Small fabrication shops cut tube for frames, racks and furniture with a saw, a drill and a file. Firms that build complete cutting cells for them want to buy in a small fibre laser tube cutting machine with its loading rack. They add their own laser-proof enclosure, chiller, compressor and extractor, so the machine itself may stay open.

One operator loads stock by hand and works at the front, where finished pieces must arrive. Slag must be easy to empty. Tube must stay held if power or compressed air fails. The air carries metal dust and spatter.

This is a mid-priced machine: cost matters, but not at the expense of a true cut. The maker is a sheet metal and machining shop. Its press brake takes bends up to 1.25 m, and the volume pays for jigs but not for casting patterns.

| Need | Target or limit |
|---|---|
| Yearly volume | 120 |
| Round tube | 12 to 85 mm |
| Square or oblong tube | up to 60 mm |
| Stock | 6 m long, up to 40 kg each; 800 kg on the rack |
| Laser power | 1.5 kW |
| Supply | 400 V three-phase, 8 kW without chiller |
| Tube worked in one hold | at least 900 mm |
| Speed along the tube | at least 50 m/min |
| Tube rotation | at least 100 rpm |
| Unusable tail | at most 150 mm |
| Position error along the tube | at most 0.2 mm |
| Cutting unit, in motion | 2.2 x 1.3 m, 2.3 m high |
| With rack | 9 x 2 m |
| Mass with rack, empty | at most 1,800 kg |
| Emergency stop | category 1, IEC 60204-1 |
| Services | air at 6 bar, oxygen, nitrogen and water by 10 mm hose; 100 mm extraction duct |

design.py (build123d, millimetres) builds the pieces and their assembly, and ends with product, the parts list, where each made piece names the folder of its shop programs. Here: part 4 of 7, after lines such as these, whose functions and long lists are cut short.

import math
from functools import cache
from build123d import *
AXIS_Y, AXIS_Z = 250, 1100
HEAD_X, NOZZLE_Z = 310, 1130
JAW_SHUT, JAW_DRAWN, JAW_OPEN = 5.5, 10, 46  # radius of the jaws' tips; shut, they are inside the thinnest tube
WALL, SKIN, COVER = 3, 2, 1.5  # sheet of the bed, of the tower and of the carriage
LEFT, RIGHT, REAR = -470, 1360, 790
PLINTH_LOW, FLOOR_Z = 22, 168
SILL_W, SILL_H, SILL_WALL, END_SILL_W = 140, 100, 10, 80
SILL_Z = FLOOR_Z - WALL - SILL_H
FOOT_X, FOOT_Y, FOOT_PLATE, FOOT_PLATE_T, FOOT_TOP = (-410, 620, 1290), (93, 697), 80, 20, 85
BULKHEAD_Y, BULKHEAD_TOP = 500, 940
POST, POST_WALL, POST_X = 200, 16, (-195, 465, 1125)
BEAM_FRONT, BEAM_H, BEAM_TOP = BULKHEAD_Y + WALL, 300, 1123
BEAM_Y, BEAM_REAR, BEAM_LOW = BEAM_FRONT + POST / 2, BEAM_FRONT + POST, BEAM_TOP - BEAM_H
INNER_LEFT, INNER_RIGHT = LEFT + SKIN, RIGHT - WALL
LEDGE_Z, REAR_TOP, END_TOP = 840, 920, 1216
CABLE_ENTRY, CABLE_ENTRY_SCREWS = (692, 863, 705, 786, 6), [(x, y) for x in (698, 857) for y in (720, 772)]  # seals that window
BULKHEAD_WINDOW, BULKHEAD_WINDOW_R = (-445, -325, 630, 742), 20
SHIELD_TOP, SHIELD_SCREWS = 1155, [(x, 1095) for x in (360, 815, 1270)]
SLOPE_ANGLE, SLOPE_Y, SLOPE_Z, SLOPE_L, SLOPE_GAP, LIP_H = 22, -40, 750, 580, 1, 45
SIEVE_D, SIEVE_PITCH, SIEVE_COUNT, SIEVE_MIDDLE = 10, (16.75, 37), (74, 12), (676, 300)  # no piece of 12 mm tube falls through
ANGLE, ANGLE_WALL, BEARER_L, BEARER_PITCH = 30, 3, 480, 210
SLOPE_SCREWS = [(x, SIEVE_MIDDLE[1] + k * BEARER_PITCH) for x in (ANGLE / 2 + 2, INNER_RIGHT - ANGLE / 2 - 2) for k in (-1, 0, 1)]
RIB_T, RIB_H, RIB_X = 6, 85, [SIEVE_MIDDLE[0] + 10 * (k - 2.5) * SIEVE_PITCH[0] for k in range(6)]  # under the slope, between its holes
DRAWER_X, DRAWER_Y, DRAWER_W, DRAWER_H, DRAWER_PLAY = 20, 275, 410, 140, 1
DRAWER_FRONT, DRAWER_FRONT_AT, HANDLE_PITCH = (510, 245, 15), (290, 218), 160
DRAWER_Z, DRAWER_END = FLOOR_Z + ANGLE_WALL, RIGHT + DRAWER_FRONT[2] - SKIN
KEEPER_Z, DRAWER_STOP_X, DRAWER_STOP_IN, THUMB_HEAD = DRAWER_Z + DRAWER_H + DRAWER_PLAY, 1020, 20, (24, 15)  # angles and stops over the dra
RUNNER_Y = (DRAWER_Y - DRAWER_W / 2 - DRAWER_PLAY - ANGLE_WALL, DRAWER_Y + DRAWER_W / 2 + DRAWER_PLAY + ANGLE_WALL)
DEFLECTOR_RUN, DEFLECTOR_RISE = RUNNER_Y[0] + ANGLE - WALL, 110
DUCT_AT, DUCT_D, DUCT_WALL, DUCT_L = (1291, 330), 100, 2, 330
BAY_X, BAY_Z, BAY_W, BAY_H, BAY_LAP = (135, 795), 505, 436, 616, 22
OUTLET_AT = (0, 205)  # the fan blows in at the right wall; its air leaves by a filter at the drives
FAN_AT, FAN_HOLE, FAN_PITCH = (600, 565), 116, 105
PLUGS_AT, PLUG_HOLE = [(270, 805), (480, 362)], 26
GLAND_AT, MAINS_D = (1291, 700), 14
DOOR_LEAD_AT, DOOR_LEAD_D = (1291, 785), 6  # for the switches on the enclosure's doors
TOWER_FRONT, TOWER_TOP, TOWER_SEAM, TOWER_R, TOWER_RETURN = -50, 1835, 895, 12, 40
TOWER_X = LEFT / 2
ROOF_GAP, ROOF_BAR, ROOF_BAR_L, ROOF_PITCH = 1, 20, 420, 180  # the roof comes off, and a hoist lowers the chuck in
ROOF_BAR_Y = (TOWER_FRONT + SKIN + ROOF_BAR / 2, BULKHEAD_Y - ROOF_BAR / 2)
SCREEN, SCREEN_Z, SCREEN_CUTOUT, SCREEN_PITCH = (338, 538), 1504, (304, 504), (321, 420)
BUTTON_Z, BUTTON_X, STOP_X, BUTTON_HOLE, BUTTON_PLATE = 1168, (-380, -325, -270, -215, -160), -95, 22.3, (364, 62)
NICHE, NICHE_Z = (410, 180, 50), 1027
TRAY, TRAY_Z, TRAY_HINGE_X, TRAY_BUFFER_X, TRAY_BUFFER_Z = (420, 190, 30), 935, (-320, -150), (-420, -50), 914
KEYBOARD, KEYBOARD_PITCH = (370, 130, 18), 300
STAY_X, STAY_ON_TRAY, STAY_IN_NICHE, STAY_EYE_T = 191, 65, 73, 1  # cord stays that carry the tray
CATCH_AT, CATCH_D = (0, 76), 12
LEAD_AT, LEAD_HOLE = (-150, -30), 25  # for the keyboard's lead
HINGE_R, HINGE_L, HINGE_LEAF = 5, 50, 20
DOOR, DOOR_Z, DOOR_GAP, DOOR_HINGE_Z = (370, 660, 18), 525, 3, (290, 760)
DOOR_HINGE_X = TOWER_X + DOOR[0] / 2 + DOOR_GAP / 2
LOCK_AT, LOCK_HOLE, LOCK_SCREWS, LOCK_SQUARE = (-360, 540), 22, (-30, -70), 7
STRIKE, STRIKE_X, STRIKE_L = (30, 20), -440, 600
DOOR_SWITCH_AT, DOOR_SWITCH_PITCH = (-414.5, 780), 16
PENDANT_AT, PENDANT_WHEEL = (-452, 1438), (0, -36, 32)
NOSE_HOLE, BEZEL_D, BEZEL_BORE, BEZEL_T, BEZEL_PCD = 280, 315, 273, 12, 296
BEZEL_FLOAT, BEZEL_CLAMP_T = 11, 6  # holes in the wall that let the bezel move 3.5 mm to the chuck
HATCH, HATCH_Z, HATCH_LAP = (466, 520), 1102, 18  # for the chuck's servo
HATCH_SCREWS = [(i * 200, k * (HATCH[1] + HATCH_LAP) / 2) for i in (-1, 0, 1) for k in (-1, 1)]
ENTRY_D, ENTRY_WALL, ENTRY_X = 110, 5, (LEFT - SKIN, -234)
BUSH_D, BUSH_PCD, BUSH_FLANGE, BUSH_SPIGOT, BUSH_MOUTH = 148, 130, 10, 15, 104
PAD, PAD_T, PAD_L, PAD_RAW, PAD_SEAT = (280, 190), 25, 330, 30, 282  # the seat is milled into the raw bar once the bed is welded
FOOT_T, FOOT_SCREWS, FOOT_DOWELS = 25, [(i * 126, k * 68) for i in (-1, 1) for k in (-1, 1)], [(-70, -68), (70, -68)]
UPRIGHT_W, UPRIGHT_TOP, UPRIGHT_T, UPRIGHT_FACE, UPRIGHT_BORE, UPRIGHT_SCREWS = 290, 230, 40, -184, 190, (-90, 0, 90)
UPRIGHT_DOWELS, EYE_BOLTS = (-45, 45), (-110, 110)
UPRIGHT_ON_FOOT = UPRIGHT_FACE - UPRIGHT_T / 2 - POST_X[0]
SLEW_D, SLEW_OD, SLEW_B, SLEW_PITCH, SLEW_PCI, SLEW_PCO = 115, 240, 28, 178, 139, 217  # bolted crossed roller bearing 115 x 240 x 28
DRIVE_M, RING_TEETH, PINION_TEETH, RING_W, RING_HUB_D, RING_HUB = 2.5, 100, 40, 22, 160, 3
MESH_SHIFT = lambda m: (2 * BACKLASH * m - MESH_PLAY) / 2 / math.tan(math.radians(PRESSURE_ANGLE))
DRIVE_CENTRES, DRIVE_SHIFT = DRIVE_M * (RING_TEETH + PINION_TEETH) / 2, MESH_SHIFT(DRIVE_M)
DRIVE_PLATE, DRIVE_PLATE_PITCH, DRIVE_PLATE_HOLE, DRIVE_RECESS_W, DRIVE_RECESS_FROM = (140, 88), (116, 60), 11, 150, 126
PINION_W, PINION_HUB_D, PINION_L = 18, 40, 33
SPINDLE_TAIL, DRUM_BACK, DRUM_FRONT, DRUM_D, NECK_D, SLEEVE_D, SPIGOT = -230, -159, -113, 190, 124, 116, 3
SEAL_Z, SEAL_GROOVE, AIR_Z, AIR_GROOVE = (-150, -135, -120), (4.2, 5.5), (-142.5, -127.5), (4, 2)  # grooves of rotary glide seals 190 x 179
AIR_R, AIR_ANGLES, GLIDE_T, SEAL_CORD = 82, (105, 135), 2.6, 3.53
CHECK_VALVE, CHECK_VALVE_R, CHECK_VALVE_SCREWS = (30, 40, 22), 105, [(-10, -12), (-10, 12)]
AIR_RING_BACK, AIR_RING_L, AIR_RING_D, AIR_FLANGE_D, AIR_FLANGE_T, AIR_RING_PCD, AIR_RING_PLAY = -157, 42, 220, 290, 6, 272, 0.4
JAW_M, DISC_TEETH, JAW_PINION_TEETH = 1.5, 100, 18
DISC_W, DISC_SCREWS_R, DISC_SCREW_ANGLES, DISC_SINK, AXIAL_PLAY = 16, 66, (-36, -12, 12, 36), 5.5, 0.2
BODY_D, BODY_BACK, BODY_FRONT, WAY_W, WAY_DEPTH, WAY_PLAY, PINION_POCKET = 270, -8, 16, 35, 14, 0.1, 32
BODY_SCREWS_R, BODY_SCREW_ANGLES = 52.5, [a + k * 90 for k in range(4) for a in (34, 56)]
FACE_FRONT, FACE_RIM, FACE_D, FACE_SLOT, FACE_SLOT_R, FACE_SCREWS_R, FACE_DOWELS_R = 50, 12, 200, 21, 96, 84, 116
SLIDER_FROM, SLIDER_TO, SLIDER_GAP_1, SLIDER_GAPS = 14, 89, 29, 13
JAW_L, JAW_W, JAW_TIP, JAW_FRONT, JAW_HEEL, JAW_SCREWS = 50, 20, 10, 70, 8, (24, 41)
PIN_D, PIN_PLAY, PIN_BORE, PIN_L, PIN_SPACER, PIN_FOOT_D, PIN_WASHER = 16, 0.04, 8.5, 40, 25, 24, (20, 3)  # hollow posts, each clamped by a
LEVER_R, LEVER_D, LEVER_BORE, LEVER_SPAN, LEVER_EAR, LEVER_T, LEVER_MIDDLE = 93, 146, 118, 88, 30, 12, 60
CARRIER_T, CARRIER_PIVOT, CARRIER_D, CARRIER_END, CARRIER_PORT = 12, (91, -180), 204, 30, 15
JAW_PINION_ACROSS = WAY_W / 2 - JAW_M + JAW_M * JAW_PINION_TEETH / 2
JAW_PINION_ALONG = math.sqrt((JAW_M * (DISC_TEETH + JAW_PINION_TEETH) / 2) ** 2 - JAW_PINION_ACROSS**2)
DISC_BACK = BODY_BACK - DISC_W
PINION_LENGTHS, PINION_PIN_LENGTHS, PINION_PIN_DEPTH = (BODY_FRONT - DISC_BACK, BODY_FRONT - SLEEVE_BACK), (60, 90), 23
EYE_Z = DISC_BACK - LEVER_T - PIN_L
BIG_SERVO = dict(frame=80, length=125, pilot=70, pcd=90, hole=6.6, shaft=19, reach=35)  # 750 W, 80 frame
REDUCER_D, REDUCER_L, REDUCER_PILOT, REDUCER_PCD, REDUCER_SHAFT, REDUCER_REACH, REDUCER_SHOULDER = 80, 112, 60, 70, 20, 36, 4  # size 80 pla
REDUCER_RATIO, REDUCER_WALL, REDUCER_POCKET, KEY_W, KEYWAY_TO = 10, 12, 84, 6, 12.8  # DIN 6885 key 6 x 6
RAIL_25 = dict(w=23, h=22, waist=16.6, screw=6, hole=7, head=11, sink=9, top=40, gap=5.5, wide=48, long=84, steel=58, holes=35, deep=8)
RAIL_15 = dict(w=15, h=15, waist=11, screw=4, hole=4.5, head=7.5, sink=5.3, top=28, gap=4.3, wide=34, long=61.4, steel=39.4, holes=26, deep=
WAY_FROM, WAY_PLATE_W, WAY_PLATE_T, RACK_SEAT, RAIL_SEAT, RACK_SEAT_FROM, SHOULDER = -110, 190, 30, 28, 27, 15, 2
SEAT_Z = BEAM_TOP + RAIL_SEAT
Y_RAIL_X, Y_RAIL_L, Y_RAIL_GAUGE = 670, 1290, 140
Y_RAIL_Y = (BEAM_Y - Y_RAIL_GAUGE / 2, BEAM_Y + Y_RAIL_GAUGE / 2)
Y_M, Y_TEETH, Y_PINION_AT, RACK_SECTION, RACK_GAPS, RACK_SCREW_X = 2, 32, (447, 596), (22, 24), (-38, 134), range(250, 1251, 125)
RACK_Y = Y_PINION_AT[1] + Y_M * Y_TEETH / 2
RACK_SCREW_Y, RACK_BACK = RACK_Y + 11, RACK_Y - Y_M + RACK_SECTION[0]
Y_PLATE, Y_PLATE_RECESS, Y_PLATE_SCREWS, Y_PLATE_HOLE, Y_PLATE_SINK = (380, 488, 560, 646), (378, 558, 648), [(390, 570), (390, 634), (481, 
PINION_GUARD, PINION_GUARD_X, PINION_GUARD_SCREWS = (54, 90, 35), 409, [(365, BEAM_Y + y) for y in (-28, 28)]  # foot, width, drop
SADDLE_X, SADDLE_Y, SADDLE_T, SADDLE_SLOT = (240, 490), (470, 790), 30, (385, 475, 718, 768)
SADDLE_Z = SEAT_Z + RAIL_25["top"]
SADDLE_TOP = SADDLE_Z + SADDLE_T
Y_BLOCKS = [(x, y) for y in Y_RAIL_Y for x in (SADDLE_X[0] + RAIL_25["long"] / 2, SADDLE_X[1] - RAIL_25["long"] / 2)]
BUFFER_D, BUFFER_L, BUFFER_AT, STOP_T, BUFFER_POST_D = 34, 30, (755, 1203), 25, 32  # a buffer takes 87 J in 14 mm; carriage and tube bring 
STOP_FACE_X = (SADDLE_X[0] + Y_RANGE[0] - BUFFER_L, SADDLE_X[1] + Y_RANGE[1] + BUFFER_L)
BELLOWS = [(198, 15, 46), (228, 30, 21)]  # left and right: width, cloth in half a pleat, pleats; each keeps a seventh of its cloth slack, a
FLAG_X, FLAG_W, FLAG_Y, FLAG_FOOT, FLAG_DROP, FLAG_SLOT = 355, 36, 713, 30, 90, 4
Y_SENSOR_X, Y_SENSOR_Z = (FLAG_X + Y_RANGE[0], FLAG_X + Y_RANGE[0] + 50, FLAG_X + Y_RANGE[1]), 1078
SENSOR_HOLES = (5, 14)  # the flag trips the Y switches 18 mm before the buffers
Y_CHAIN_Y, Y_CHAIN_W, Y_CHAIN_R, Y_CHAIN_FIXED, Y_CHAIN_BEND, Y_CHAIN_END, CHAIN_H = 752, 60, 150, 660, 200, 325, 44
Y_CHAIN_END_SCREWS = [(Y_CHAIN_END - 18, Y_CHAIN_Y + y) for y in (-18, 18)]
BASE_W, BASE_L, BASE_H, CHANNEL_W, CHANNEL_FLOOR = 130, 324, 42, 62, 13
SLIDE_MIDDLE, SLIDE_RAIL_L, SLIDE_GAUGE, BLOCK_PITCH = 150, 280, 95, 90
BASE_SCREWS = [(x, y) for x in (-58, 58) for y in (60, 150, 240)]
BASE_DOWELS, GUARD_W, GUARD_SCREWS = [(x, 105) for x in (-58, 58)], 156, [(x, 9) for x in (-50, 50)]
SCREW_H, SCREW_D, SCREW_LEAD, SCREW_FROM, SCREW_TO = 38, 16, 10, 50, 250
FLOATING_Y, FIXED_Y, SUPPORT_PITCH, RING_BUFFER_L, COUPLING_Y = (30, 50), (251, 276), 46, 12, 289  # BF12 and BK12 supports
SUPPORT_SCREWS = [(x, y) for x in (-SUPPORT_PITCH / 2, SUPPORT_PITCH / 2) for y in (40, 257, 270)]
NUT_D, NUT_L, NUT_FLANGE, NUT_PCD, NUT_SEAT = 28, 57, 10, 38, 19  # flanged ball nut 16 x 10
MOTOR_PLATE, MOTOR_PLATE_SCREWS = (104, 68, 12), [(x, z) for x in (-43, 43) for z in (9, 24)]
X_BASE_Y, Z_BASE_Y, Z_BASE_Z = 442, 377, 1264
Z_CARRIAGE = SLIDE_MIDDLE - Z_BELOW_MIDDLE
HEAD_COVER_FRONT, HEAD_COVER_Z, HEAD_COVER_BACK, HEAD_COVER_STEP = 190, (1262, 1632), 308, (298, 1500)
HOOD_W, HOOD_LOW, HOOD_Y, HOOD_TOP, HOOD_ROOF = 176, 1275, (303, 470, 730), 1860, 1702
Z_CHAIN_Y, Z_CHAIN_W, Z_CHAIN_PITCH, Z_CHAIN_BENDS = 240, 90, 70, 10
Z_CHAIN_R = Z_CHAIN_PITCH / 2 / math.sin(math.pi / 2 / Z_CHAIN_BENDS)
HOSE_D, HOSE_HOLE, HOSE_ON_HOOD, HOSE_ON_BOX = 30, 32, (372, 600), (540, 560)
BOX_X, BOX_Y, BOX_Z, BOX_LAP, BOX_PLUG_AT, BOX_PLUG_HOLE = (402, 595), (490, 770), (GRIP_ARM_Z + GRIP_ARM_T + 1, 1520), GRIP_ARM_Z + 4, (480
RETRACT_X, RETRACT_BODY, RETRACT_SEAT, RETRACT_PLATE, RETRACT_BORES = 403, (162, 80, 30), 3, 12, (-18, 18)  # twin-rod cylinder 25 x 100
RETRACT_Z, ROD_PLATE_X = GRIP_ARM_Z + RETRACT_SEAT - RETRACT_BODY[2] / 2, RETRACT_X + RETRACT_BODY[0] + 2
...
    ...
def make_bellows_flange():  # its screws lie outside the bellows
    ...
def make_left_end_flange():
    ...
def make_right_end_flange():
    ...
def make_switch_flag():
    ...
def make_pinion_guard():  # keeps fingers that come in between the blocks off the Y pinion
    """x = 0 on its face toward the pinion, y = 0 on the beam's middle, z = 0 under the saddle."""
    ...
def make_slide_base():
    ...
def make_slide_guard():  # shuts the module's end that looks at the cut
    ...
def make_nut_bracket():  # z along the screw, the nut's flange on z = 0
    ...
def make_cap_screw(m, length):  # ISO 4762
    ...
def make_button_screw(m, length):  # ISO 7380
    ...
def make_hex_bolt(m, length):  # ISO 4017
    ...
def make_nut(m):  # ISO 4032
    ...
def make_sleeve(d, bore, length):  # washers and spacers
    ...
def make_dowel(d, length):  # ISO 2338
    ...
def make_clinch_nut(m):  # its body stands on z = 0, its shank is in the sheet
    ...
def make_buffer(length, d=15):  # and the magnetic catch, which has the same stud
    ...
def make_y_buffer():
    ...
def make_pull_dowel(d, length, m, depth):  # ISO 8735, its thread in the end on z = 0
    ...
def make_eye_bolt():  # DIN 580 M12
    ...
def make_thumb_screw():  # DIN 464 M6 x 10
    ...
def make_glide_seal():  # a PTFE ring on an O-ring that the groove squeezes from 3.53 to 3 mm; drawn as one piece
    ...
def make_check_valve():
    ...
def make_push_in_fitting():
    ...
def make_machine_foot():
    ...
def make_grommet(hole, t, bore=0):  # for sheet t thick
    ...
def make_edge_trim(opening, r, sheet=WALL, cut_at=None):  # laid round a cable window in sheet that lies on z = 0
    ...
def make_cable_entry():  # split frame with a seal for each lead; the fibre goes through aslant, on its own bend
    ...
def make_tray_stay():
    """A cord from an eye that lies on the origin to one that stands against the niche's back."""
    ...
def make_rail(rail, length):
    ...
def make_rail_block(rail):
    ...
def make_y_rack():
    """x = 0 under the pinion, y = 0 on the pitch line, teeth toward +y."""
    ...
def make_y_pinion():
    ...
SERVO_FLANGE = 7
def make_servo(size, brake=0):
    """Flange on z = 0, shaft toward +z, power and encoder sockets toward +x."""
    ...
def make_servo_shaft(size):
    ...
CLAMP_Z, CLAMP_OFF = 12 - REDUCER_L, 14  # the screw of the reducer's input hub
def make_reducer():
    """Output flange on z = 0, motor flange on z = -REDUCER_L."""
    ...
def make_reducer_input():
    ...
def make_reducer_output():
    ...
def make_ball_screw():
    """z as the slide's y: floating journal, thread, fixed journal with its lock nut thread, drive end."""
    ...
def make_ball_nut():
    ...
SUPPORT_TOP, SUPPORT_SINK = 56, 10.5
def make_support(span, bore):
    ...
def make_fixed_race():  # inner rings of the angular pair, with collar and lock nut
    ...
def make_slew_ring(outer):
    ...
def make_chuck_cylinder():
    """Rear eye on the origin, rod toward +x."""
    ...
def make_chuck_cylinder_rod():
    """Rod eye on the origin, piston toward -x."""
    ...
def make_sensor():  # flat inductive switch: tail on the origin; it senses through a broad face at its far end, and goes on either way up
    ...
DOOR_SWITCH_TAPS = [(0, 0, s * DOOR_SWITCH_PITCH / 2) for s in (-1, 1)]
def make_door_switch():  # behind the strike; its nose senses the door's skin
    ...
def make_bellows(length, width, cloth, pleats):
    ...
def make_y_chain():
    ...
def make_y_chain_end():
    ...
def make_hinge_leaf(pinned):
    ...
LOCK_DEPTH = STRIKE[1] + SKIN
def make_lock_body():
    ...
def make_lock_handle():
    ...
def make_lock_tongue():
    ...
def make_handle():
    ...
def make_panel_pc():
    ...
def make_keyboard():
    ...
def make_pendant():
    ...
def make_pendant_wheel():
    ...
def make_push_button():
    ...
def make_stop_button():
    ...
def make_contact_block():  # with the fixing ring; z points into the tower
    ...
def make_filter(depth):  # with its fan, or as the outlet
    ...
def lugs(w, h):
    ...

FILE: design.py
def make_bowl_unit(name):  # head with a gauge over a bowl: air regulator, oil pump
    w, h, d, _ = VALVES[name]
    with BuildPart() as unit:
        block(-w / 2, w / 2, 10, h / 2, 0, d - 10)
        lugs(w, h)
        peg([(0, 10, d / 2 - 3)], TO_FRONT, min(w, d) - 16, h / 2 + 10)
        peg([(0, h / 4 + 5, d - 10)], UP, 36, 10)
    return unit.part


def make_laser_source():  # 19 inch chassis, standing on edge
    length, thick, height = SOURCE
    with BuildPart() as source:
        block(-length / 2, length / 2, -thick / 2, thick / 2, 0, height)
        for x in (SOURCE_SCREWS[0][0], SOURCE_SCREWS[-1][0]):
            block(x - 20, x + 20, -thick / 2 - 24, thick / 2 + 24, 0, 4)
        clearance_holes(at_z(4, SOURCE_SCREWS), UP, 6, 4)
        for x, y in SOURCE_SCREWS[::2]:  # the hidden feet are forked, and slide under their screws
            block(x - THREAD[6][1] / 2, x + THREAD[6][1] / 2, -thick, y, 0, 4, CUT)
        peg([(15, 30, height)], UP, 24, 30)  # fibre outlet
        peg([(x, 0, height) for x in (-170, -140, -90, -50, 120)], UP, 20, 18)  # water, interlock, control, mains
        with Locations((0, thick / 2, height / 2)), GridLocations(14, 1, 20, 1):
            Box(5, 3, 200, mode=CUT)
    return source.part


# ================================================================ places
SIDEWAYS, FRONTWAYS, REARWAYS = Plane.YZ.location, Plane.XZ.location, Plane((0, 0, 0), TO_LEFT, TO_REAR).location  # z along +x, -y, +y
CHUCK = Pos(0, AXIS_Y, AXIS_Z) * SIDEWAYS
ON_ARM = Pos(POST_X[0], AXIS_Y, BEAM_LOW) * Rot(0, 0, -90)
ON_PAD = ON_ARM * Pos(0, 0, PAD_T)
SLOPE = Pos(0, SLOPE_Y, SLOPE_Z) * Rot(SLOPE_ANGLE, 0, 0)
CONSOLE = Pos(0, TOWER_FRONT, 0) * FRONTWAYS
ON_RIGHT_WALL = Pos(RIGHT, 0, 0) * SIDEWAYS
ON_REAR_WALL = lambda x, z: Pos(x, REAR, z) * REARWAYS
ON_BACKPLATE = Pos(BAY_X[0], BEAM_FRONT + STAND_OFF + PLATE_T, BAY_Z) * REARWAYS
ON_VALVE_PLATE = Pos(TOWER_X, BULKHEAD_Y - STAND_OFF - PLATE_T, VALVE_PLATE_Z) * FRONTWAYS
ON_SHELF = Pos(BAY_X[1], SHELF_Y, FLOOR_Z + SHELF[2])
ON_TRAY = Pos(TOWER_X, TOWER_FRONT - 2 * HINGE_R - TRAY[1] / 2, TRAY_Z)
IN_NICHE = CONSOLE * Pos(TOWER_X, NICHE_Z, -NICHE[2])
STAYS = [ON_TRAY * Pos(s * STAY_X, -STAY_ON_TRAY) for s in (-1, 1)]
EARTH = Pos(EARTH_AT[0], BEAM_FRONT + STAND_OFF, EARTH_AT[1]) * REARWAYS
LOCK = CONSOLE * Pos(*LOCK_AT)
DOOR_HINGES = [Pos(DOOR_HINGE_X, TOWER_FRONT - HINGE_R, z) for z in DOOR_HINGE_Z]
TRAY_HINGES = [Plane((x, TOWER_FRONT - HINGE_R, TRAY_Z - HINGE_R), DOWN, TO_RIGHT).location for x in TRAY_HINGE_X]
ON_DRAWER = Plane((RIGHT + DRAWER_FRONT[2], DRAWER_FRONT_AT[0], DRAWER_Z + 75), TO_REAR, TO_RIGHT).location

GLANDS = [(ON_REAR_WALL(*GLAND_AT), WALL), (Pos(*HOSE_ON_BOX, BOX_Z[1]), COVER), (Pos(*HOSE_ON_HOOD, HOOD_ROOF), COVER)]
FEET = [(x, y) for x in FOOT_X for y in FOOT_Y]
BELLOWS_ENDS = [(WAY_FROM + WALL, SADDLE_X[0] - SKIN), (SADDLE_X[1] + SKIN, INNER_RIGHT - WALL)]
RUNNERS = [Pos(INNER_RIGHT / 2, 0, 0) * Rot(0, 0, turn) * Pos(-INNER_RIGHT / 2, RUNNER_Y[0] - DRAWER_Y, 0) * SIDEWAYS for turn in (0, 180)]
DRAWER_STOPS = [(DRAWER_STOP_X, y, KEEPER_Z) for y in (RUNNER_Y[0] + DRAWER_STOP_IN, RUNNER_Y[1] - DRAWER_STOP_IN)]
DOOR_SWITCH = Pos(DOOR_SWITCH_AT[0], TOWER_FRONT + LOCK_DEPTH, DOOR_SWITCH_AT[1])
OUTLET = ON_REAR_WALL(BAY_X[0], BAY_Z) * Pos(*OUTLET_AT, SKIN)
RETRACT = Pos(RETRACT_X, AXIS_Y, RETRACT_Z)
GRIPPER = Pos(GRIPPER_X, AXIS_Y, AXIS_Z)
GRIPPER_SIDES, FINGERS = [GRIPPER, GRIPPER * Rot(0, 0, 180)], ["rear finger", "front finger"]

# the two geared servos: A, then Y
DRIVE_AT, Y_PLATE_AT = (0, DRIVE_CENTRES - DRIVE_SHIFT), Pos(0, MESH_SHIFT(Y_M), SADDLE_Z)
GEARBOXES = [CHUCK * Pos(*DRIVE_AT, UPRIGHT_FACE - REDUCER_WALL), Y_PLATE_AT * Pos(*Y_PINION_AT, REDUCER_WALL) * Rot(180, 0, 0)]
DRIVE_PLATE_SEATS = facing(at_z(UPRIGHT_FACE - UPRIGHT_T, square_of(*DRIVE_PLATE_PITCH, DRIVE_AT)), DOWN, CHUCK)
Y_PLATE_SEATS = facing(at_z(SADDLE_T - Y_PLATE_SINK[1], Y_PLATE_SCREWS), UP, Y_PLATE_AT)
GEARBOX_OUTPUTS = [GEARBOXES[0] * Rot(0, 0, 180 / PINION_TEETH), GEARBOXES[1]]
GEARED, PINIONS, ROTORS = ["frame", "carriage"], ["A pinion", "Y pinion"], ["A rotor", "Y rotor"]

# the two slide modules: X, then Z
MODULES = [Pos(HEAD_X, X_BASE_Y, SADDLE_TOP), Pos(HEAD_X, Z_BASE_Y, Z_BASE_Z) * Rot(90, 0, 0)]
SLIDES = [module * Pos(0, y, 0) for module, y in zip(MODULES, (SLIDE_MIDDLE, Z_CARRIAGE))]
SCREW_AXES = [module * Pos(0, 0, SCREW_H) * Rot(-90, 0, 0) * Rot(0, 0, -90) for module in MODULES]
NUT_SEATS = [slide * Pos(0, NUT_SEAT, SCREW_H) * FRONTWAYS for slide in SLIDES]
MOTOR_SEATS = [module * Pos(0, BASE_L + MOTOR_PLATE[2], SCREW_H) * FRONTWAYS for module in MODULES]
FIXED, SLIDING, TURNING = ["carriage", "cross slide"], ["cross slide", "head"], ["X screw", "Z screw"]

# the jaw train, phased tooth by tooth from the sliders to the discs: the front one works jaws 1 and 3, the rear one jaws 2 and 4
JAWS = [CHUCK * Rot(0, 0, 90 * k) for k in range(4)]
JAW_PINION_R, DISC_R = JAW_M * JAW_PINION_TEETH / 2, JAW_M * DISC_TEETH / 2
JAW_PINION_PHASE = -90 + math.degrees((JAW_DRAWN + SLIDER_GAP_1 - JAW_PINION_ALONG) / JAW_PINION_R)
DISC_PHASE = JAW_PINION_ANGLE - (JAW_PINION_PHASE - JAW_PINION_ANGLE - 180 - 180 / JAW_PINION_TEETH) * JAW_PINION_TEETH / DISC_TEETH
DISC_RANGE = (math.degrees((JAW_DRAWN - JAW_OPEN) / DISC_R), math.degrees((JAW_DRAWN - JAW_SHUT) / DISC_R))
DISC_ANGLE = DISC_PHASE + round((LEVER_MIDDLE - sum(DISC_RANGE) / 2 - DISC_PHASE) * DISC_TEETH / 360) * 360 / DISC_TEETH
DISC, DISC_BODIES = CHUCK * Rot(0, 0, DISC_ANGLE), ["jaw disc", "rear jaw disc"]
DISCS = [DISC * Pos(0, 0, DISC_BACK + AXIAL_PLAY / 2), DISC * Pos(0, 0, DISC_BACK - LEVER_T - AXIAL_PLAY / 2) * Rot(0, 180, 0)]
CARRIER = CHUCK * Rot(0, 0, LEVER_MIDDLE)
PIVOT, ROD_END = (Rot(0, 0, LEVER_MIDDLE) * Pos(*CARRIER_PIVOT)).position, Vector(*polar(LEVER_R, DISC_ANGLE))
CYLINDER_HEADING = math.degrees(math.atan2((ROD_END - PIVOT).Y, (ROD_END - PIVOT).X))
BARRELS, RODS = ([CHUCK * Rot(0, 0, turn) * Pos(p.X, p.Y, EYE_Z) * Rot(0, 0, CYLINDER_HEADING) for turn in (0, 180)] for p in (PIVOT, ROD_END))
POSTS = [p * Pos(0, 0, -PIN_SPACER) for p in BARRELS] + [p * Pos(0, 0, PIN_L + s * AXIAL_PLAY / 2) * Rot(180, 0, 0) for p, s in zip(RODS, (1, -1))]
PINION_PINS, PIVOTED = [p * Pos(JAW_PINION_ALONG, JAW_PINION_ACROSS, BODY_FRONT - PINION_LENGTHS[k % 2]) for k, p in enumerate(JAWS)], ["chuck", "chuck", *DISC_BODIES]
JAW_PINIONS = [p * Pos(0, 0, AXIAL_PLAY / 2) * Rot(0, 0, JAW_PINION_PHASE) for p in PINION_PINS]
ON_CHECK_VALVE = CARRIER * Rot(0, 0, CHECK_VALVE_TURN) * Pos(CHECK_VALVE_R, 0, DRUM_FRONT + CARRIER_T)
JAW_BODIES, JAW_PINION_BODIES = [f"jaw {k}" for k in range(1, 5)], [f"jaw pinion {k}" for k in range(1, 5)]

# the large chain: from the hood, over the top and down to the head
CHAIN_PINS = [(Z_CHAIN_Y + Z_CHAIN_R + y, HOOD_ROOF + Z_CHAIN_PITCH + z) for y, z in (polar(Z_CHAIN_R, 180 * k / Z_CHAIN_BENDS) for k in range(Z_CHAIN_BENDS + 1))]
CHAIN_PINS.append((Z_CHAIN_Y, HEAD_COVER_Z[1] + Z_CHAIN_PITCH))
LINKS = [f"link {k}" for k in range(1, len(CHAIN_PINS))]


def across_x(y, z, heading):
    """A place whose x runs along heading (y, z), and whose y runs along the tube."""
    way = Vector(0, *heading).normalized()
    return Plane((HEAD_X, y, z), way, way.cross(Vector(1, 0, 0))).location


RACK_RAILS = [(x + RACK_POST / 2, y, z) for x in STATION_X[1:] for y in (FRONT_POST_Y, REAR_POST_Y) for z in RACK_RAIL_Z]
GUIDE_BOLTS = [(x - RACK_POST / 2, AXIS_Y + GUIDE_Y, z) for x in STATION_X for z in HOOK_BOLT_Z]
POST_BOLTS = [(FRONT_POST_Y, z) for z in (*RACK_BOLT_Z, *HOOK_BOLT_Z)] + [(REAR_POST_Y, z) for z in RACK_BOLT_Z]
GUIDES = [f"guide {k}" for k in range(1, len(STATION_X) + 1)]
RACK_FEET = [(x, y) for x in STATION_X if x != STATION_X[WITHOUT_FEET] for y in RACK_FOOT_Y]


def rail_bolts(side):
    """Where heads (-1) and nuts (1) bear: on an end plate, or on the post at the two ends of the rack."""
    end = STATION_X[-1 if side < 0 else 0]
    return [(x + side * (RACK_POST / 2 + END_PLATE_T * (x != end)), y, z) for x in STATION_X for y in (FRONT_POST_Y, REAR_POST_Y) for z in RACK_BOLT_Z]


def both(frames, points, way=UP):
    return [place for frame in frames for place in facing(points, way, frame)]


PLACES, BODY_OF, STANDARD = {}, {}, {"Guide nut": "ISO7040 M8", "Saddle plate washer": "ISO7089 M6"}


def fit(name, piece, places, body="frame"):
    """Copies of a piece at their places. A list of bodies shares them out in equal runs."""
    places = [places] if isinstance(places, Location) else list(places)
    bodies = [body] if isinstance(body, str) else body
    PLACES.setdefault(name, []).extend(places)
    BODY_OF.setdefault(name, []).extend(bodies[k * len(bodies) // len(places)] for k in range(len(places)))
    return [place * piece for place in places]


def cap(name, m, length, places, body="frame"):
    STANDARD[name] = f"ISO4762 M{m}x{length}"
    return fit(name, make_cap_screw(m, length), places, body)


def button(name, m, length, places, body="frame"):
    STANDARD[name] = f"ISO7380 M{m}x{length}"
    return fit(name, make_button_screw(m, length), places, body)


def bolt(name, m, length, places):
    STANDARD[name] = f"ISO4017 M{m}x{length}"
    return fit(name, make_hex_bolt(m, length), places)


def nut(name, m, places):
    STANDARD[name] = f"ISO4032 M{m}"
    return fit(name, make_nut(m), places)


def clinch(name, m, screw, *grips):
    """A nut behind the sheet for each copy of a screw; grips, from under the head, share them out in equal runs."""
    STANDARD[name], places = f"CLINCH M{m}", PLACES[screw]
    behind = [place * Pos(0, 0, -grips[k * len(grips) // len(places)]) * Rot(180, 0, 0) for k, place in enumerate(places)]
    return fit(name, make_clinch_nut(m), behind, BODY_OF[screw])


def dowel(name, d, length, places, body="frame"):
    STANDARD[name] = f"ISO2338 {d}x{length}"
    return fit(name, make_dowel(d, length), places, body)


def on_plate(frame, units, name):
    return [frame * Pos(*p) for p in units[name][3]]


if __name__ == "__main__":
    assembly = Compound(children=[
        # ---- bed
        *fit("Sill", make_sill(), [Pos(LEFT + WALL, y, SILL_Z + SILL_H / 2) * SIDEWAYS * Rot(0, 0, turn) for y, turn in ((WALL + SILL_W / 2, 0), (REAR - WALL - SILL_W / 2, 180))]),  # Sill
        *fit("Cross sill", make_cross_sill(), [Pos(x, REAR - WALL - SILL_W, SILL_Z + SILL_H / 2) * FRONTWAYS for x in POST_X]),  # Cross sill
        *fit("End sill", make_end_sill(), [Pos(x, REAR - WALL - SILL_W, SILL_Z + SILL_H / 2) * FRONTWAYS for x in (LEFT + WALL + END_SILL_W / 2, INNER_RIGHT - END_SILL_W / 2)]),  # End sill
        *fit("Foot plate", make_foot_plate(), [Pos(*p, SILL_Z - FOOT_PLATE_T) for p in FEET]),  # Foot plate
        *fit("Machine foot", make_machine_foot(), [Pos(*p) for p in FEET]),  # Machine foot
        *nut("Foot nut", 20, facing(at_z(SILL_Z - FOOT_PLATE_T, FEET), DOWN)),  # Foot nut
        *fit("Floor", make_floor(), Pos(0, 0, FLOOR_Z - WALL)),  # Floor
        *fit("Front skirt", make_front_skirt(), Pos(0, WALL, PLINTH_LOW) * FRONTWAYS),  # Front skirt
        *fit("Corner skirt", make_corner_skirt(), Pos(0, WALL, PLINTH_LOW) * FRONTWAYS),  # Corner skirt
        *fit("Rear skirt", make_rear_skirt(), Pos(0, REAR, PLINTH_LOW) * FRONTWAYS),  # Rear skirt
        *fit("Side skirt", make_side_skirt(), [Pos(x, 0, PLINTH_LOW) * SIDEWAYS for x in (LEFT, INNER_RIGHT)]),  # Side skirt
        *fit("Tower skirt", make_tower_skirt(), Pos(0, TOWER_FRONT, PLINTH_LOW)),  # Tower skirt
        *fit("Post", make_post(), [Pos(x, BEAM_Y, FLOOR_Z) for x in POST_X]),  # Post
        *fit("Beam", make_beam(), Pos(INNER_LEFT, BEAM_Y, BEAM_TOP - BEAM_H / 2) * SIDEWAYS),  # Beam
        *fit("Chuck arm", make_chuck_arm(), Pos(POST_X[0], BEAM_FRONT, BEAM_LOW - POST / 2) * FRONTWAYS),  # Chuck arm
        *fit("Chuck pad", make_chuck_pad(), ON_ARM),  # Chuck pad
        *fit("Way plate", make_way_plate(), Pos(0, BEAM_Y, BEAM_TOP)),  # Way plate
        *fit("Way end", make_way_end(), Pos(WAY_FROM - WALL, 0, 0) * SIDEWAYS),  # Way end
        *fit("Bulkhead", make_bulkhead(), Pos(0, BEAM_FRONT, 0) * FRONTWAYS),  # Bulkhead
        *fit("Front wall", make_front_wall(), Pos(0, WALL, 0) * FRONTWAYS),  # Front wall
        *fit("Right wall", make_right_wall(), Pos(INNER_RIGHT, 0, 0) * SIDEWAYS),  # Right wall
        *fit("Rear wall", make_rear_wall(), Pos(0, REAR, 0) * FRONTWAYS),  # Rear wall
        *fit("Chain ledge", make_chain_ledge(), Pos(0, 0, LEDGE_Z - WALL)),  # Chain ledge
        *fit("Fume duct", make_fume_duct(), Pos(DUCT_AT[0], BULKHEAD_Y - 6, DUCT_AT[1]) * REARWAYS),  # Fume duct
        *fit("Slope bearer", make_slope_bearer(), [SLOPE * Pos(x, SIEVE_MIDDLE[1], -WALL) * Rot(0, 0, turn) * Pos(0, -BEARER_L / 2, 0) * Rot(-90, 0, 0) for x, turn in ((0, 0), (INNER_RIGHT, 180))]),  # Slope bearer
        *fit("Slope rib", make_slope_rib(), [Pos(x - RIB_T / 2, 0, 0) * SIDEWAYS for x in RIB_X]),  # Slope rib
        *fit("Drawer runner", make_drawer_runner(), [Pos(0, DRAWER_Y, FLOOR_Z) * p for p in RUNNERS]),  # Drawer runner
        *fit("Drawer keeper", make_drawer_keeper(), [Pos(0, DRAWER_Y, KEEPER_Z + ANGLE_WALL) * Rot(180, 0, 0) * p for p in RUNNERS[::-1]]),  # Drawer keeper
        *fit("Drawer stop", make_thumb_screw(), facing(DRAWER_STOPS, DOWN)),  # Drawer stop
        *clinch("Keeper nut", 6, "Drawer stop", ANGLE_WALL),  # Keeper nut
        *fit("Slag deflector", make_slag_deflector(), Plane((0, WALL, KEEPER_Z + ANGLE_WALL + DEFLECTOR_RISE), TO_RIGHT, (0, DEFLECTOR_RISE, DEFLECTOR_RUN)).location),  # Slag deflector
        *fit("Source shelf", make_source_shelf(), Pos(BAY_X[1], SHELF_Y, FLOOR_Z)),  # Source shelf
        *fit("Beam shield", make_beam_shield(), Pos(0, BEAM_FRONT, 0) * FRONTWAYS),  # Beam shield
        *button("Shield screw", 6, 10, facing(at_y(BULKHEAD_Y, SHIELD_SCREWS), TO_FRONT)),  # Shield screw
        *fit("Slope", make_slope(), SLOPE),  # Slope
        *fit("Slope lip", make_slope_lip(), Pos(0, SLOPE_Y, SLOPE_Z) * FRONTWAYS),  # Slope lip
        *button("Slope screw", 5, 10, facing(at_z(0, SLOPE_SCREWS), UP, SLOPE)),  # Slope screw
        *clinch("Slope nut", 5, "Slope screw", WALL + ANGLE_WALL),  # Slope nut
        *fit("Drawer pan", make_drawer_pan(), Pos(DRAWER_X, DRAWER_Y, DRAWER_Z), "drawer"),  # Drawer pan
        *fit("Drawer side", make_drawer_side(), [Pos(DRAWER_X, DRAWER_Y + y, DRAWER_Z) * FRONTWAYS for y in (SKIN - DRAWER_W / 2, DRAWER_W / 2)], "drawer"),  # Drawer side
        *fit("Drawer front", make_drawer_front(), Plane((RIGHT + DRAWER_FRONT[2], *DRAWER_FRONT_AT), TO_REAR, TO_LEFT).location, "drawer"),  # Drawer front
        *fit("Drawer handle", make_handle(), ON_DRAWER, "drawer"),  # Drawer handle
        *cap("Handle screw", 6, 16, facing([(s * HANDLE_PITCH / 2, 0, -2 * SKIN) for s in (-1, 1)], DOWN, ON_DRAWER), "drawer"),  # Handle screw
        *fit("Bay cover", make_bay_cover(), ON_REAR_WALL(BAY_X[0], BAY_Z)),  # Bay cover
        *fit("Outlet filter", make_filter(12), OUTLET),  # Outlet filter
        *button("Outlet screw", 4, 10, facing(at_z(6, square_of(FAN_PITCH, FAN_PITCH)), UP, OUTLET)),  # Outlet screw
        *clinch("Outlet nut", 4, "Outlet screw", 6 + SKIN),  # Outlet nut
        *fit("Source cover", make_source_cover(), ON_REAR_WALL(BAY_X[1], BAY_Z)),  # Source cover
        *button("Bay screw", 5, 8, facing(at_y(REAR + SKIN, BAY_WALL_SCREWS), TO_REAR)),  # Bay screw
        *clinch("Bay nut", 5, "Bay screw", SKIN + WALL),  # Bay nut
        *fit("Bulkhead trim", make_edge_trim(BULKHEAD_WINDOW, BULKHEAD_WINDOW_R), Pos(0, BEAM_FRONT, 0) * FRONTWAYS),  # Bulkhead trim
        *fit("Cable entry", make_cable_entry(), Pos(0, 0, 0)),  # Cable entry
        *button("Entry screw", 4, 12, facing(at_z(LEDGE_Z + CABLE_ENTRY[4], CABLE_ENTRY_SCREWS), UP)),  # Entry screw
        *clinch("Entry nut", 4, "Entry screw", CABLE_ENTRY[4] + WALL),  # Entry nut
        *fit("Wall plug", make_grommet(PLUG_HOLE, WALL), [ON_RIGHT_WALL * Pos(*p) for p in PLUGS_AT]),  # Wall plug
        *fit("Door lead grommet", make_grommet(PLUG_HOLE, WALL, DOOR_LEAD_D), ON_REAR_WALL(*DOOR_LEAD_AT)),  # Door lead grommet
        # ---- tower
        *fit("Console front", make_console_front(), Pos(0, TOWER_FRONT, 0)),  # Console front
        *fit("Cabinet front", make_cabinet_front(), Pos(0, TOWER_FRONT, 0)),  # Cabinet front
        *fit("Tower right side", make_tower_right_side(), Pos(-SKIN, 0, 0) * SIDEWAYS),  # Tower right side
        *fit("Tower left side", make_tower_left_side(), Pos(LEFT, 0, 0) * SIDEWAYS),  # Tower left side
        *fit("Tower roof", make_tower_roof(), Pos(0, 0, TOWER_TOP - SKIN)),  # Tower roof
        *fit("Roof bearer", make_roof_bearer(), [Pos(TOWER_X, y, TOWER_TOP - SKIN - ROOF_BAR) for y in ROOF_BAR_Y]),  # Roof bearer
        *button("Roof screw", 5, 10, facing(at_z(TOWER_TOP, ROOF_SCREWS), UP)),  # Roof screw
        *fit("Niche", make_niche(), CONSOLE * Pos(TOWER_X, NICHE_Z, -SKIN - NICHE[2])),  # Niche
        *fit("Door strike", make_door_strike(), Pos(STRIKE_X, TOWER_FRONT + LOCK_DEPTH, DOOR_Z + STRIKE_L / 2) * Rot(180, 0, 0)),  # Door strike
        *fit("Door switch", make_door_switch(), DOOR_SWITCH),  # Door switch
        *button("Door switch screw", 3, 10, facing(moved(DOOR_SWITCH_TAPS, (0, -ANGLE_WALL, 0)), TO_FRONT, DOOR_SWITCH)),  # Door switch screw
        *fit("Door", make_door(), Pos(TOWER_X, TOWER_FRONT, DOOR_Z) * Rot(-90, 0, 0), "door"),  # Door
        *fit("Hinge pin leaf", make_hinge_leaf(True), DOOR_HINGES + TRAY_HINGES),  # Hinge pin leaf
        *fit("Hinge eye leaf", make_hinge_leaf(False), [p * Rot(0, 0, 180) for p in DOOR_HINGES] + TRAY_HINGES, ["door", "tray"]),  # Hinge eye leaf
        *fit("Lock body", make_lock_body(), LOCK, "door"),  # Lock body
        *button("Lock screw", 4, 8, facing([(0, y, -COVER) for y in LOCK_SCREWS], DOWN, LOCK), "door"),  # Lock screw
        *fit("Lock handle", make_lock_handle(), LOCK, "lock"),  # Lock handle
        *fit("Lock tongue", make_lock_tongue(), LOCK * Pos(0, 0, -LOCK_DEPTH), "lock"),  # Lock tongue
        *cap("Tongue screw", 5, 12, facing([(0, 0, -LOCK_DEPTH - 3)], DOWN, LOCK), "lock"),  # Tongue screw
        *fit("Keyboard tray", make_keyboard_tray(), ON_TRAY * Rot(180, 0, 0), "tray"),  # Keyboard tray
        *fit("Keyboard", make_keyboard(), ON_TRAY, "tray"),  # Keyboard
        *button("Keyboard screw", 4, 8, facing([(s * KEYBOARD_PITCH / 2, 0, -COVER) for s in (-1, 1)], DOWN, ON_TRAY), "tray"),  # Keyboard screw
        *fit("Tray buffer", make_buffer(2 * HINGE_R), [CONSOLE * Pos(x, TRAY_BUFFER_Z) for x in TRAY_BUFFER_X]),  # Tray buffer
        *clinch("Buffer nut", 4, "Tray buffer", SKIN),  # Buffer nut
        *fit("Tray stay", make_tray_stay(), STAYS),  # Tray stay
        *button("Stay screw", 4, 6, [p * Pos(0, 0, STAY_EYE_T) for p in STAYS] + [IN_NICHE * Pos(s * STAY_X, STAY_IN_NICHE, STAY_EYE_T) for s in (-1, 1)], ["tray", "frame"]),  # Stay screw
        *clinch("Stay nut", 4, "Stay screw", STAY_EYE_T + COVER, STAY_EYE_T + SKIN),  # Stay nut
        *fit("Tray catch", make_buffer(NICHE[2], CATCH_D), IN_NICHE * Pos(*CATCH_AT)),  # Tray catch
        *clinch("Catch nut", 4, "Tray catch", SKIN),  # Catch nut
        *fit("Lead grommet", make_grommet(LEAD_HOLE, SKIN, LEAD_HOLE - 6), IN_NICHE * Pos(*LEAD_AT)),  # Lead grommet
        *fit("Panel PC", make_panel_pc(), CONSOLE * Pos(TOWER_X, SCREEN_Z)),  # Panel PC
        *cap("Screen screw", 4, 8, facing(at_z(-SKIN, square_of(*SCREEN_PITCH, (TOWER_X, SCREEN_Z))), DOWN, CONSOLE)),  # Screen screw
        *fit("Button plate", make_button_plate(), CONSOLE * Pos(TOWER_X, BUTTON_Z)),  # Button plate
        *fit("Black button", make_push_button(), [CONSOLE * Pos(x, BUTTON_Z, COVER) for x in BUTTON_X[:2]]),  # Black button
        *fit("Green button", make_push_button(), CONSOLE * Pos(BUTTON_X[2], BUTTON_Z, COVER)),  # Green button
        *fit("Red button", make_push_button(), [CONSOLE * Pos(x, BUTTON_Z, COVER) for x in BUTTON_X[3:]]),  # Red button
        *fit("Emergency stop", make_stop_button(), CONSOLE * Pos(STOP_X, BUTTON_Z, COVER)),  # Emergency stop
        *fit("Contact block", make_contact_block(), [Pos(x, TOWER_FRONT + SKIN, BUTTON_Z) * REARWAYS for x in (*BUTTON_X, STOP_X)]),  # Contact block
        *fit("Pendant", make_pendant(), CONSOLE * Pos(*PENDANT_AT)),  # Pendant
        *fit("Pendant wheel", make_pendant_wheel(), CONSOLE * Pos(*PENDANT_AT) * Pos(*PENDANT_WHEEL)),  # Pendant wheel
        *fit("Hatch cover", make_hatch_cover(), Pos(LEFT - SKIN, AXIS_Y, HATCH_Z) * SIDEWAYS),  # Hatch cover
        *fit("Entry tube", make_entry_tube(), CHUCK * Pos(0, 0, ENTRY_X[0])),  # Entry tube
        *fit("Entry bush", make_entry_bush(), CHUCK * Pos(0, 0, ENTRY_X[0])),  # Entry bush
        *button("Bush screw", 4, 16, facing(circle_of(BUSH_PCD, 4, ENTRY_X[0] - BUSH_FLANGE, 45), DOWN, CHUCK)),  # Bush screw
        *clinch("Bush nut", 4, "Bush screw", BUSH_FLANGE + SKIN),  # Bush nut
        *button("Hatch screw", 4, 8, facing(at_x(LEFT - SKIN, moved(HATCH_SCREWS, (AXIS_Y, HATCH_Z))), TO_LEFT)),  # Hatch screw
        *clinch("Hatch nut", 4, "Hatch screw", 2 * SKIN),  # Hatch nut
        *fit("Chuck bezel", make_chuck_bezel(), CHUCK),  # Chuck bezel
        *cap("Bezel screw", 4, 16, facing(circle_of(BEZEL_PCD, 6, BEZEL_T - 4.5, 30), UP, CHUCK)),  # Bezel screw
        *fit("Bezel clamp", make_bezel_clamp(), CHUCK * Pos(0, 0, -SKIN - BEZEL_CLAMP_T)),  # Bezel clamp
        # ---- geared servos of A and Y
        *fit("Chuck drive plate", make_chuck_drive_plate(), GEARBOXES[0] * Pos(0, 0, REDUCER_WALL) * Rot(180, 0, 0)),  # Chuck drive plate
        *fit("Chuck plate washer", make_sleeve(24, 8.4, 2), DRIVE_PLATE_SEATS),  # Chuck plate washer
        *cap("Chuck plate screw", 8, 40, [p * Pos(0, 0, 2) for p in DRIVE_PLATE_SEATS]),  # Chuck plate screw
        *fit("Saddle drive plate", make_saddle_drive_plate(), Y_PLATE_AT, "carriage"),  # Saddle drive plate
        *fit("Saddle plate washer", make_sleeve(12, 6.4, 1.6), Y_PLATE_SEATS, "carriage"),  # Saddle plate washer
        *cap("Saddle plate screw", 6, 20, [p * Pos(0, 0, 1.6) for p in Y_PLATE_SEATS], "carriage"),  # Saddle plate screw
        *fit("Reducer", make_reducer(), GEARBOXES, GEARED),  # Reducer
        *fit("Reducer input", make_reducer_input(), GEARBOXES, ROTORS),  # Reducer input
        *fit("Reducer output", make_reducer_output(), GEARBOX_OUTPUTS, PINIONS),  # Reducer output
        *cap("Reducer screw", 6, 25, both(GEARBOXES, circle_of(REDUCER_PCD, 4, REDUCER_WALL, 45)), GEARED),  # Reducer screw
        *cap("Hub screw", 5, 16, both(GEARBOXES, [(4, CLAMP_OFF, CLAMP_Z)], TO_RIGHT), ROTORS),  # Hub screw
        *fit("Large servo", make_servo(BIG_SERVO), [p * Pos(0, 0, -REDUCER_L) for p in GEARBOXES], GEARED),  # Large servo
        *fit("Large servo shaft", make_servo_shaft(BIG_SERVO), [p * Pos(0, 0, -REDUCER_L) for p in GEARBOXES], ROTORS),  # Large servo shaft
        *cap("Large servo screw", 6, 20, both(GEARBOXES, circle_of(BIG_SERVO["pcd"], 4, -REDUCER_L - SERVO_FLANGE, 45), DOWN), GEARED),  # Large servo screw
        *fit("Drive pinion", make_drive_pinion(), GEARBOX_OUTPUTS[0] * Pos(0, 0, REDUCER_SHOULDER), "A pinion"),  # Drive pinion
        *fit("Y pinion", make_y_pinion(), GEARBOX_OUTPUTS[1] * Pos(0, 0, REDUCER_SHOULDER), "Y pinion"),  # Y pinion
        *fit("End washer", make_sleeve(24, 6.6, 2.5), [p * Pos(0, 0, REDUCER_SHOULDER + PINION_L) for p in GEARBOXES], PINIONS),  # End washer
        *cap("End screw", 6, 16, [p * Pos(0, 0, REDUCER_SHOULDER + PINION_L + 2.5) for p in GEARBOXES], PINIONS),  # End screw
        # ---- chuck
        *fit("Chuck foot", make_chuck_foot(), ON_PAD),  # Chuck foot
        *cap("Chuck foot screw", 12, 45, facing(at_z(FOOT_T, FOOT_SCREWS), UP, ON_PAD)),  # Chuck foot screw
        *fit("Chuck foot dowel", make_pull_dowel(8, 40, 5, 8), facing(at_z(FOOT_T, FOOT_DOWELS), DOWN, ON_PAD)),  # Chuck foot dowel

        *fit("Chuck upright", make_chuck_upright(), CHUCK * Pos(0, 0, UPRIGHT_FACE)),  # Chuck upright
        *cap("Upright screw", 12, 35, facing([(x, UPRIGHT_ON_FOOT, 13) for x in UPRIGHT_SCREWS], DOWN, ON_PAD)),  # Upright screw
        *dowel("Upright dowel", 8, 32, facing([(x, UPRIGHT_ON_FOOT, FOOT_T - 16) for x in UPRIGHT_DOWELS], UP, ON_PAD)),  # Upright dowel
        *fit("Eye bolt", make_eye_bolt(), [Pos(UPRIGHT_FACE - UPRIGHT_T / 2, AXIS_Y + y, AXIS_Z + UPRIGHT_TOP) for y in EYE_BOLTS]),  # Eye bolt
        *fit("Slewing outer ring", make_slew_ring(True), CHUCK * Pos(0, 0, UPRIGHT_FACE - SLEW_B)),  # Slewing outer ring
        *fit("Slewing inner ring", make_slew_ring(False), CHUCK * Pos(0, 0, UPRIGHT_FACE - SLEW_B), "chuck"),  # Slewing inner ring
        *cap("Bearing screw", 8, 30, facing(circle_of(SLEW_PCO, 12, UPRIGHT_FACE - 8.6), UP, CHUCK)),  # Bearing screw
        *fit("Ring gear", make_ring_gear(), CHUCK * Pos(0, 0, UPRIGHT_FACE), "chuck"),  # Ring gear
        *fit("Spindle", make_spindle(), CHUCK, "chuck"),  # Spindle
        *fit("Air seal", make_glide_seal(), [CHUCK * Pos(0, 0, z) for z in SEAL_Z], "chuck"),  # Air seal
        *fit("Air ring", make_air_ring(), CHUCK * Pos(0, 0, AIR_RING_BACK)),  # Air ring
        *fit("Air ring spacer", make_sleeve(12, 6.6, AIR_RING_BACK - UPRIGHT_FACE), facing(circle_of(AIR_RING_PCD, 4, UPRIGHT_FACE, 45), UP, CHUCK)),  # Air ring spacer
        *dowel("Air ring dowel", 8, 50, facing(circle_of(AIR_RING_PCD, 2, UPRIGHT_FACE - 16), UP, CHUCK)),  # Air ring dowel
        *cap("Air ring screw", 6, 45, facing(circle_of(AIR_RING_PCD, 4, AIR_RING_BACK + AIR_FLANGE_T, 45), UP, CHUCK)),  # Air ring screw
        *fit("Air fitting", make_push_in_fitting(), [facing([point], way, CHUCK * Pos(0, 0, AIR_RING_BACK))[0] for point, way in AIR_PORTS] + facing([(*polar(AIR_R, a), DRUM_FRONT) for a in AIR_ANGLES], UP, CHUCK), ["frame", "chuck"]),  # Air fitting
        *fit("Cylinder carrier", make_cylinder_carrier(), CARRIER * Pos(0, 0, DRUM_FRONT), "chuck"),  # Cylinder carrier
        *cap("Spindle screw", 8, 100, facing(circle_of(SLEW_PCI, 12, DRUM_FRONT + CARRIER_T), UP, CHUCK), "chuck"),  # Spindle screw
        *fit("Check valve", make_check_valve(), ON_CHECK_VALVE, "chuck"),  # Check valve
        *cap("Check valve screw", 4, 30, facing(at_z(CHECK_VALVE[2], CHECK_VALVE_SCREWS), UP, ON_CHECK_VALVE), "chuck"),  # Check valve screw
        *fit("Jaw disc", make_jaw_disc(), DISCS, DISC_BODIES),  # Jaw disc
        *fit("Jaw lever", make_jaw_lever(), [p * Pos(0, 0, -LEVER_T) for p in DISCS], DISC_BODIES),  # Jaw lever
        *cap("Lever screw", 5, 20, both(DISCS, at_z(DISC_W - AXIAL_PLAY - DISC_SINK, DISC_SCREWS)), DISC_BODIES),  # Lever screw
        *fit("Chuck cylinder", make_chuck_cylinder(), BARRELS, ["barrel 1", "barrel 2"]),  # Chuck cylinder
        *fit("Chuck cylinder rod", make_chuck_cylinder_rod(), RODS, ["rod 1", "rod 2"]),  # Chuck cylinder rod
        *fit("Pivot post", make_pivot_post(), POSTS, PIVOTED),  # Pivot post
        *fit("Pivot washer", make_sleeve(PIN_WASHER[0], PIN_BORE, PIN_WASHER[1]), [p * Pos(0, 0, PIN_L) for p in POSTS], PIVOTED),  # Pivot washer
        *cap("Pivot screw", 8, 55, [p * Pos(0, 0, PIN_L + PIN_WASHER[1]) for p in POSTS], PIVOTED),  # Pivot screw
        *fit("Chuck body", make_chuck_body(), CHUCK, "chuck"),  # Chuck body
        *cap("Body screw", 5, 25, facing([(*polar(BODY_SCREWS_R, a), BODY_FRONT - 6) for a in BODY_SCREW_ANGLES], UP, CHUCK), "chuck"),  # Body screw
        *dowel("Face dowel", 6, 20, facing(moved(FACE_DOWELS, (0, 0, -12)), UP, CHUCK), "chuck"),  # Face dowel
        *fit("Jaw slider", make_jaw_slider(), [p * Pos(JAW_DRAWN, 0, BODY_FRONT - WAY_DEPTH + WAY_PLAY / 2) for p in JAWS], JAW_BODIES),  # Jaw slider
        *fit("Chuck face", make_chuck_face(), CHUCK, "chuck"),  # Chuck face
        *fit("Jaw pinion", make_jaw_pinion(), JAW_PINIONS[::2], JAW_PINION_BODIES[::2]),  # Jaw pinion
        *fit("Long jaw pinion", make_long_jaw_pinion(), JAW_PINIONS[1::2], JAW_PINION_BODIES[1::2]),  # Long jaw pinion
        *fit("Pinion pin", make_pull_dowel(PIN_D, PINION_PIN_LENGTHS[0], 8, 18), PINION_PINS[::2], "chuck"),  # Pinion pin
        *fit("Long pinion pin", make_pull_dowel(PIN_D, PINION_PIN_LENGTHS[1], 8, 18), PINION_PINS[1::2], "chuck"),  # Long pinion pin
        *fit("Pinion washer", make_sleeve(PIN_WASHER[0], PIN_BORE, PIN_WASHER[1]), both(PINION_PINS, [(0, 0, 0)], DOWN), "chuck"),  # Pinion washer
        *cap("Pinion screw", 8, 16, both(PINION_PINS, [(0, 0, -PIN_WASHER[1])], DOWN), "chuck"),  # Pinion screw
        *cap("Face screw", 8, 45, facing(circle_of(2 * FACE_SCREWS_R, 4, FACE_FRONT - 9, 45), UP, CHUCK), "chuck"),  # Face screw
        *fit("Top jaw", make_top_jaw(), [p * Pos(JAW_DRAWN, 0, BODY_FRONT - WAY_PLAY / 2) for p in JAWS], JAW_BODIES),  # Top jaw
        *cap("Jaw screw", 6, 60, both(JAWS, [(JAW_DRAWN + x, 0, JAW_FRONT - WAY_PLAY / 2 - 6.5) for x in JAW_SCREWS]), JAW_BODIES),  # Jaw screw
        *fit("Chuck sensor", make_sensor(), ON_PAD * Pos(0, A_SENSOR_SCREWS[0][1] - SENSOR_HOLES[0], FOOT_T)),  # Chuck sensor
        *cap("Chuck sensor screw", 3, 14, facing(at_z(FOOT_T + 8, A_SENSOR_SCREWS), UP, ON_PAD)),  # Chuck sensor screw
        # ---- Y axis
        *fit("Y rail", make_rail(RAIL_25, Y_RAIL_L), [Pos(Y_RAIL_X, y, SEAT_Z) for y in Y_RAIL_Y]),  # Y rail
        *cap("Y rail screw", 6, 25, facing(at_z(SEAT_Z + RAIL_25["h"] - RAIL_25["sink"], Y_RAIL_SCREWS), UP)),  # Y rail screw
        *fit("Y block", make_rail_block(RAIL_25), [Pos(*p, SEAT_Z) for p in Y_BLOCKS], "carriage"),  # Y block
        *fit("Y rack", make_y_rack(), Pos(Y_PINION_AT[0], RACK_Y, BEAM_TOP + RACK_SEAT) * Rot(0, 0, 180)),  # Y rack
        *cap("Y rack screw", 6, 30, facing([(x, RACK_SCREW_Y, BEAM_TOP + RACK_SEAT + RACK_SECTION[1] - 7) for x in RACK_SCREW_X], UP)),  # Y rack screw
        *fit("Stop block", make_stop_block(), [Pos(x, 0, 0) * SIDEWAYS for x in (WAY_FROM, STOP_FACE_X[1])]),  # Stop block
        *fit("Buffer post", make_buffer_post(), Pos(WAY_FROM + STOP_T, *BUFFER_AT) * SIDEWAYS),  # Buffer post
        *fit("Y buffer", make_y_buffer(), [facing([(x, *BUFFER_AT)], way)[0] for x, way in zip(STOP_FACE_X, (TO_RIGHT, TO_LEFT))]),  # Y buffer
        *fit("Saddle", make_saddle(), Pos(0, 0, SADDLE_Z), "carriage"),  # Saddle
        *cap("Saddle screw", 6, 16, facing(at_z(SADDLE_TOP - 21, Y_BLOCK_SCREWS), UP), "carriage"),  # Saddle screw
        *fit("Bellows flange", make_bellows_flange(), [Pos(x, BEAM_Y, SADDLE_Z) * SIDEWAYS for x in (SADDLE_X[0] - SKIN, SADDLE_X[1])], "carriage"),  # Bellows flange
        *button("Flange screw", 3, 8, facing(at_x(SADDLE_X[0] - SKIN, FLANGE_SCREWS), TO_LEFT) + facing(at_x(SADDLE_X[1] + SKIN, FLANGE_SCREWS), TO_RIGHT), "carriage"),  # Flange screw
        *fit("Left end flange", make_left_end_flange(), Pos(WAY_FROM, 0, 0) * SIDEWAYS),  # Left end flange
        *fit("Right end flange", make_right_end_flange(), Pos(INNER_RIGHT - WALL, 0, 0) * SIDEWAYS),  # Right end flange
        *button("End flange screw", 4, 6, facing(at_x(WAY_FROM - WALL, END_FLANGE_SCREWS), TO_LEFT) + facing(at_x(RIGHT, END_FLANGE_SCREWS), TO_RIGHT)),  # End flange screw
        *fit("Left bellows", make_bellows(BELLOWS_ENDS[0][1] - BELLOWS_ENDS[0][0], *BELLOWS[0]), Pos(BELLOWS_ENDS[0][0], BEAM_Y, 0)),  # Left bellows
        *fit("Right bellows", make_bellows(BELLOWS_ENDS[1][1] - BELLOWS_ENDS[1][0], *BELLOWS[1]), Pos(BELLOWS_ENDS[1][0], BEAM_Y, 0)),  # Right bellows
        *fit("Switch flag", make_switch_flag(), Pos(FLAG_X, FLAG_Y, SADDLE_Z), "carriage"),  # Switch flag
        *button("Flag screw", 4, 10, facing(at_z(SADDLE_Z - SKIN, FLAG_SCREWS), DOWN), "carriage"),  # Flag screw
        *fit("Pinion guard", make_pinion_guard(), Pos(PINION_GUARD_X, BEAM_Y, SADDLE_Z), "carriage"),  # Pinion guard
        *button("Pinion guard screw", 4, 10, facing(at_z(SADDLE_Z - SKIN, PINION_GUARD_SCREWS), DOWN), "carriage"),  # Pinion guard screw
        *fit("Y sensor", make_sensor(), [Pos(x, BEAM_REAR, Y_SENSOR_Z) * REARWAYS for x in Y_SENSOR_X]),  # Y sensor
        *cap("Y sensor screw", 3, 16, facing(at_y(BEAM_REAR + 8, Y_SENSOR_SCREWS), TO_REAR)),  # Y sensor screw
        *fit("Y chain", make_y_chain(), Pos(0, Y_CHAIN_Y, 0)),  # Y chain
        *button("Y chain screw", 5, 10, facing(at_z(LEDGE_Z + 3, Y_CHAIN_SCREWS), UP)),  # Y chain screw
        *clinch("Y chain nut", 5, "Y chain screw", 3 + WALL),  # Y chain nut
        *fit("Y chain end", make_y_chain_end(), Pos(0, Y_CHAIN_Y, 0), "carriage"),  # Y chain end
        *cap("Y chain end screw", 4, 12, facing(at_z(SADDLE_TOP - 22, Y_CHAIN_END_SCREWS), UP), "carriage"),  # Y chain end screw
        # ---- slide modules of X and Z
        *fit("Slide base", make_slide_base(), MODULES, FIXED),  # Slide base
        *cap("Base screw", 5, 45, both(MODULES, at_z(BASE_H - 7, BASE_SCREWS)), FIXED),  # Base screw
        *dowel("Base dowel", 6, 20, both(MODULES, at_z(-10, BASE_DOWELS)), FIXED),  # Base dowel
        *fit("Slide guard", make_slide_guard(), [p * FRONTWAYS for p in MODULES], FIXED),  # Slide guard
        *button("Guard screw", 4, 8, both(MODULES, at_y(-COVER, GUARD_SCREWS), TO_FRONT), FIXED),  # Guard screw
        *fit("Slide rail", make_rail(RAIL_15, SLIDE_RAIL_L), [p * Pos(s * SLIDE_GAUGE / 2, SLIDE_MIDDLE, BASE_H) * Rot(0, 0, 90) for p in MODULES for s in (-1, 1)], FIXED),  # Slide rail
        *cap("Slide rail screw", 4, 20, both(MODULES, at_z(BASE_H + RAIL_15["h"] - RAIL_15["sink"], SLIDE_RAIL_SCREWS)), FIXED),  # Slide rail screw
        *fit("Slide block", make_rail_block(RAIL_15), [p * Pos(*centre, BASE_H) * Rot(0, 0, 90) for p in SLIDES for centre in SLIDE_BLOCKS], SLIDING),  # Slide block
        *fit("Ball screw", make_ball_screw(), SCREW_AXES, TURNING),  # Ball screw
        *fit("Ball nut", make_ball_nut(), NUT_SEATS, SLIDING),  # Ball nut
        *fit("Nut bracket", make_nut_bracket(), NUT_SEATS, SLIDING),  # Nut bracket
        *cap("Nut screw", 5, 20, both(NUT_SEATS, circle_of(NUT_PCD, 4, -NUT_FLANGE, 45), DOWN), SLIDING),  # Nut screw
        *fit("Floating support", make_support(FLOATING_Y, 17), MODULES, FIXED),  # Floating support
        *fit("Floating race", make_sleeve(17, 10, 8), [p * Pos(0, 0, SCREW_FROM - 8) for p in SCREW_AXES], TURNING),  # Floating race
        *fit("Fixed support", make_support(FIXED_Y, 17), MODULES, FIXED),  # Fixed support
        *fit("Fixed race", make_fixed_race(), SCREW_AXES, TURNING),  # Fixed race
        *cap("Support screw", 6, 45, both(MODULES, at_z(SUPPORT_TOP - SUPPORT_SINK, SUPPORT_SCREWS)), FIXED),  # Support screw
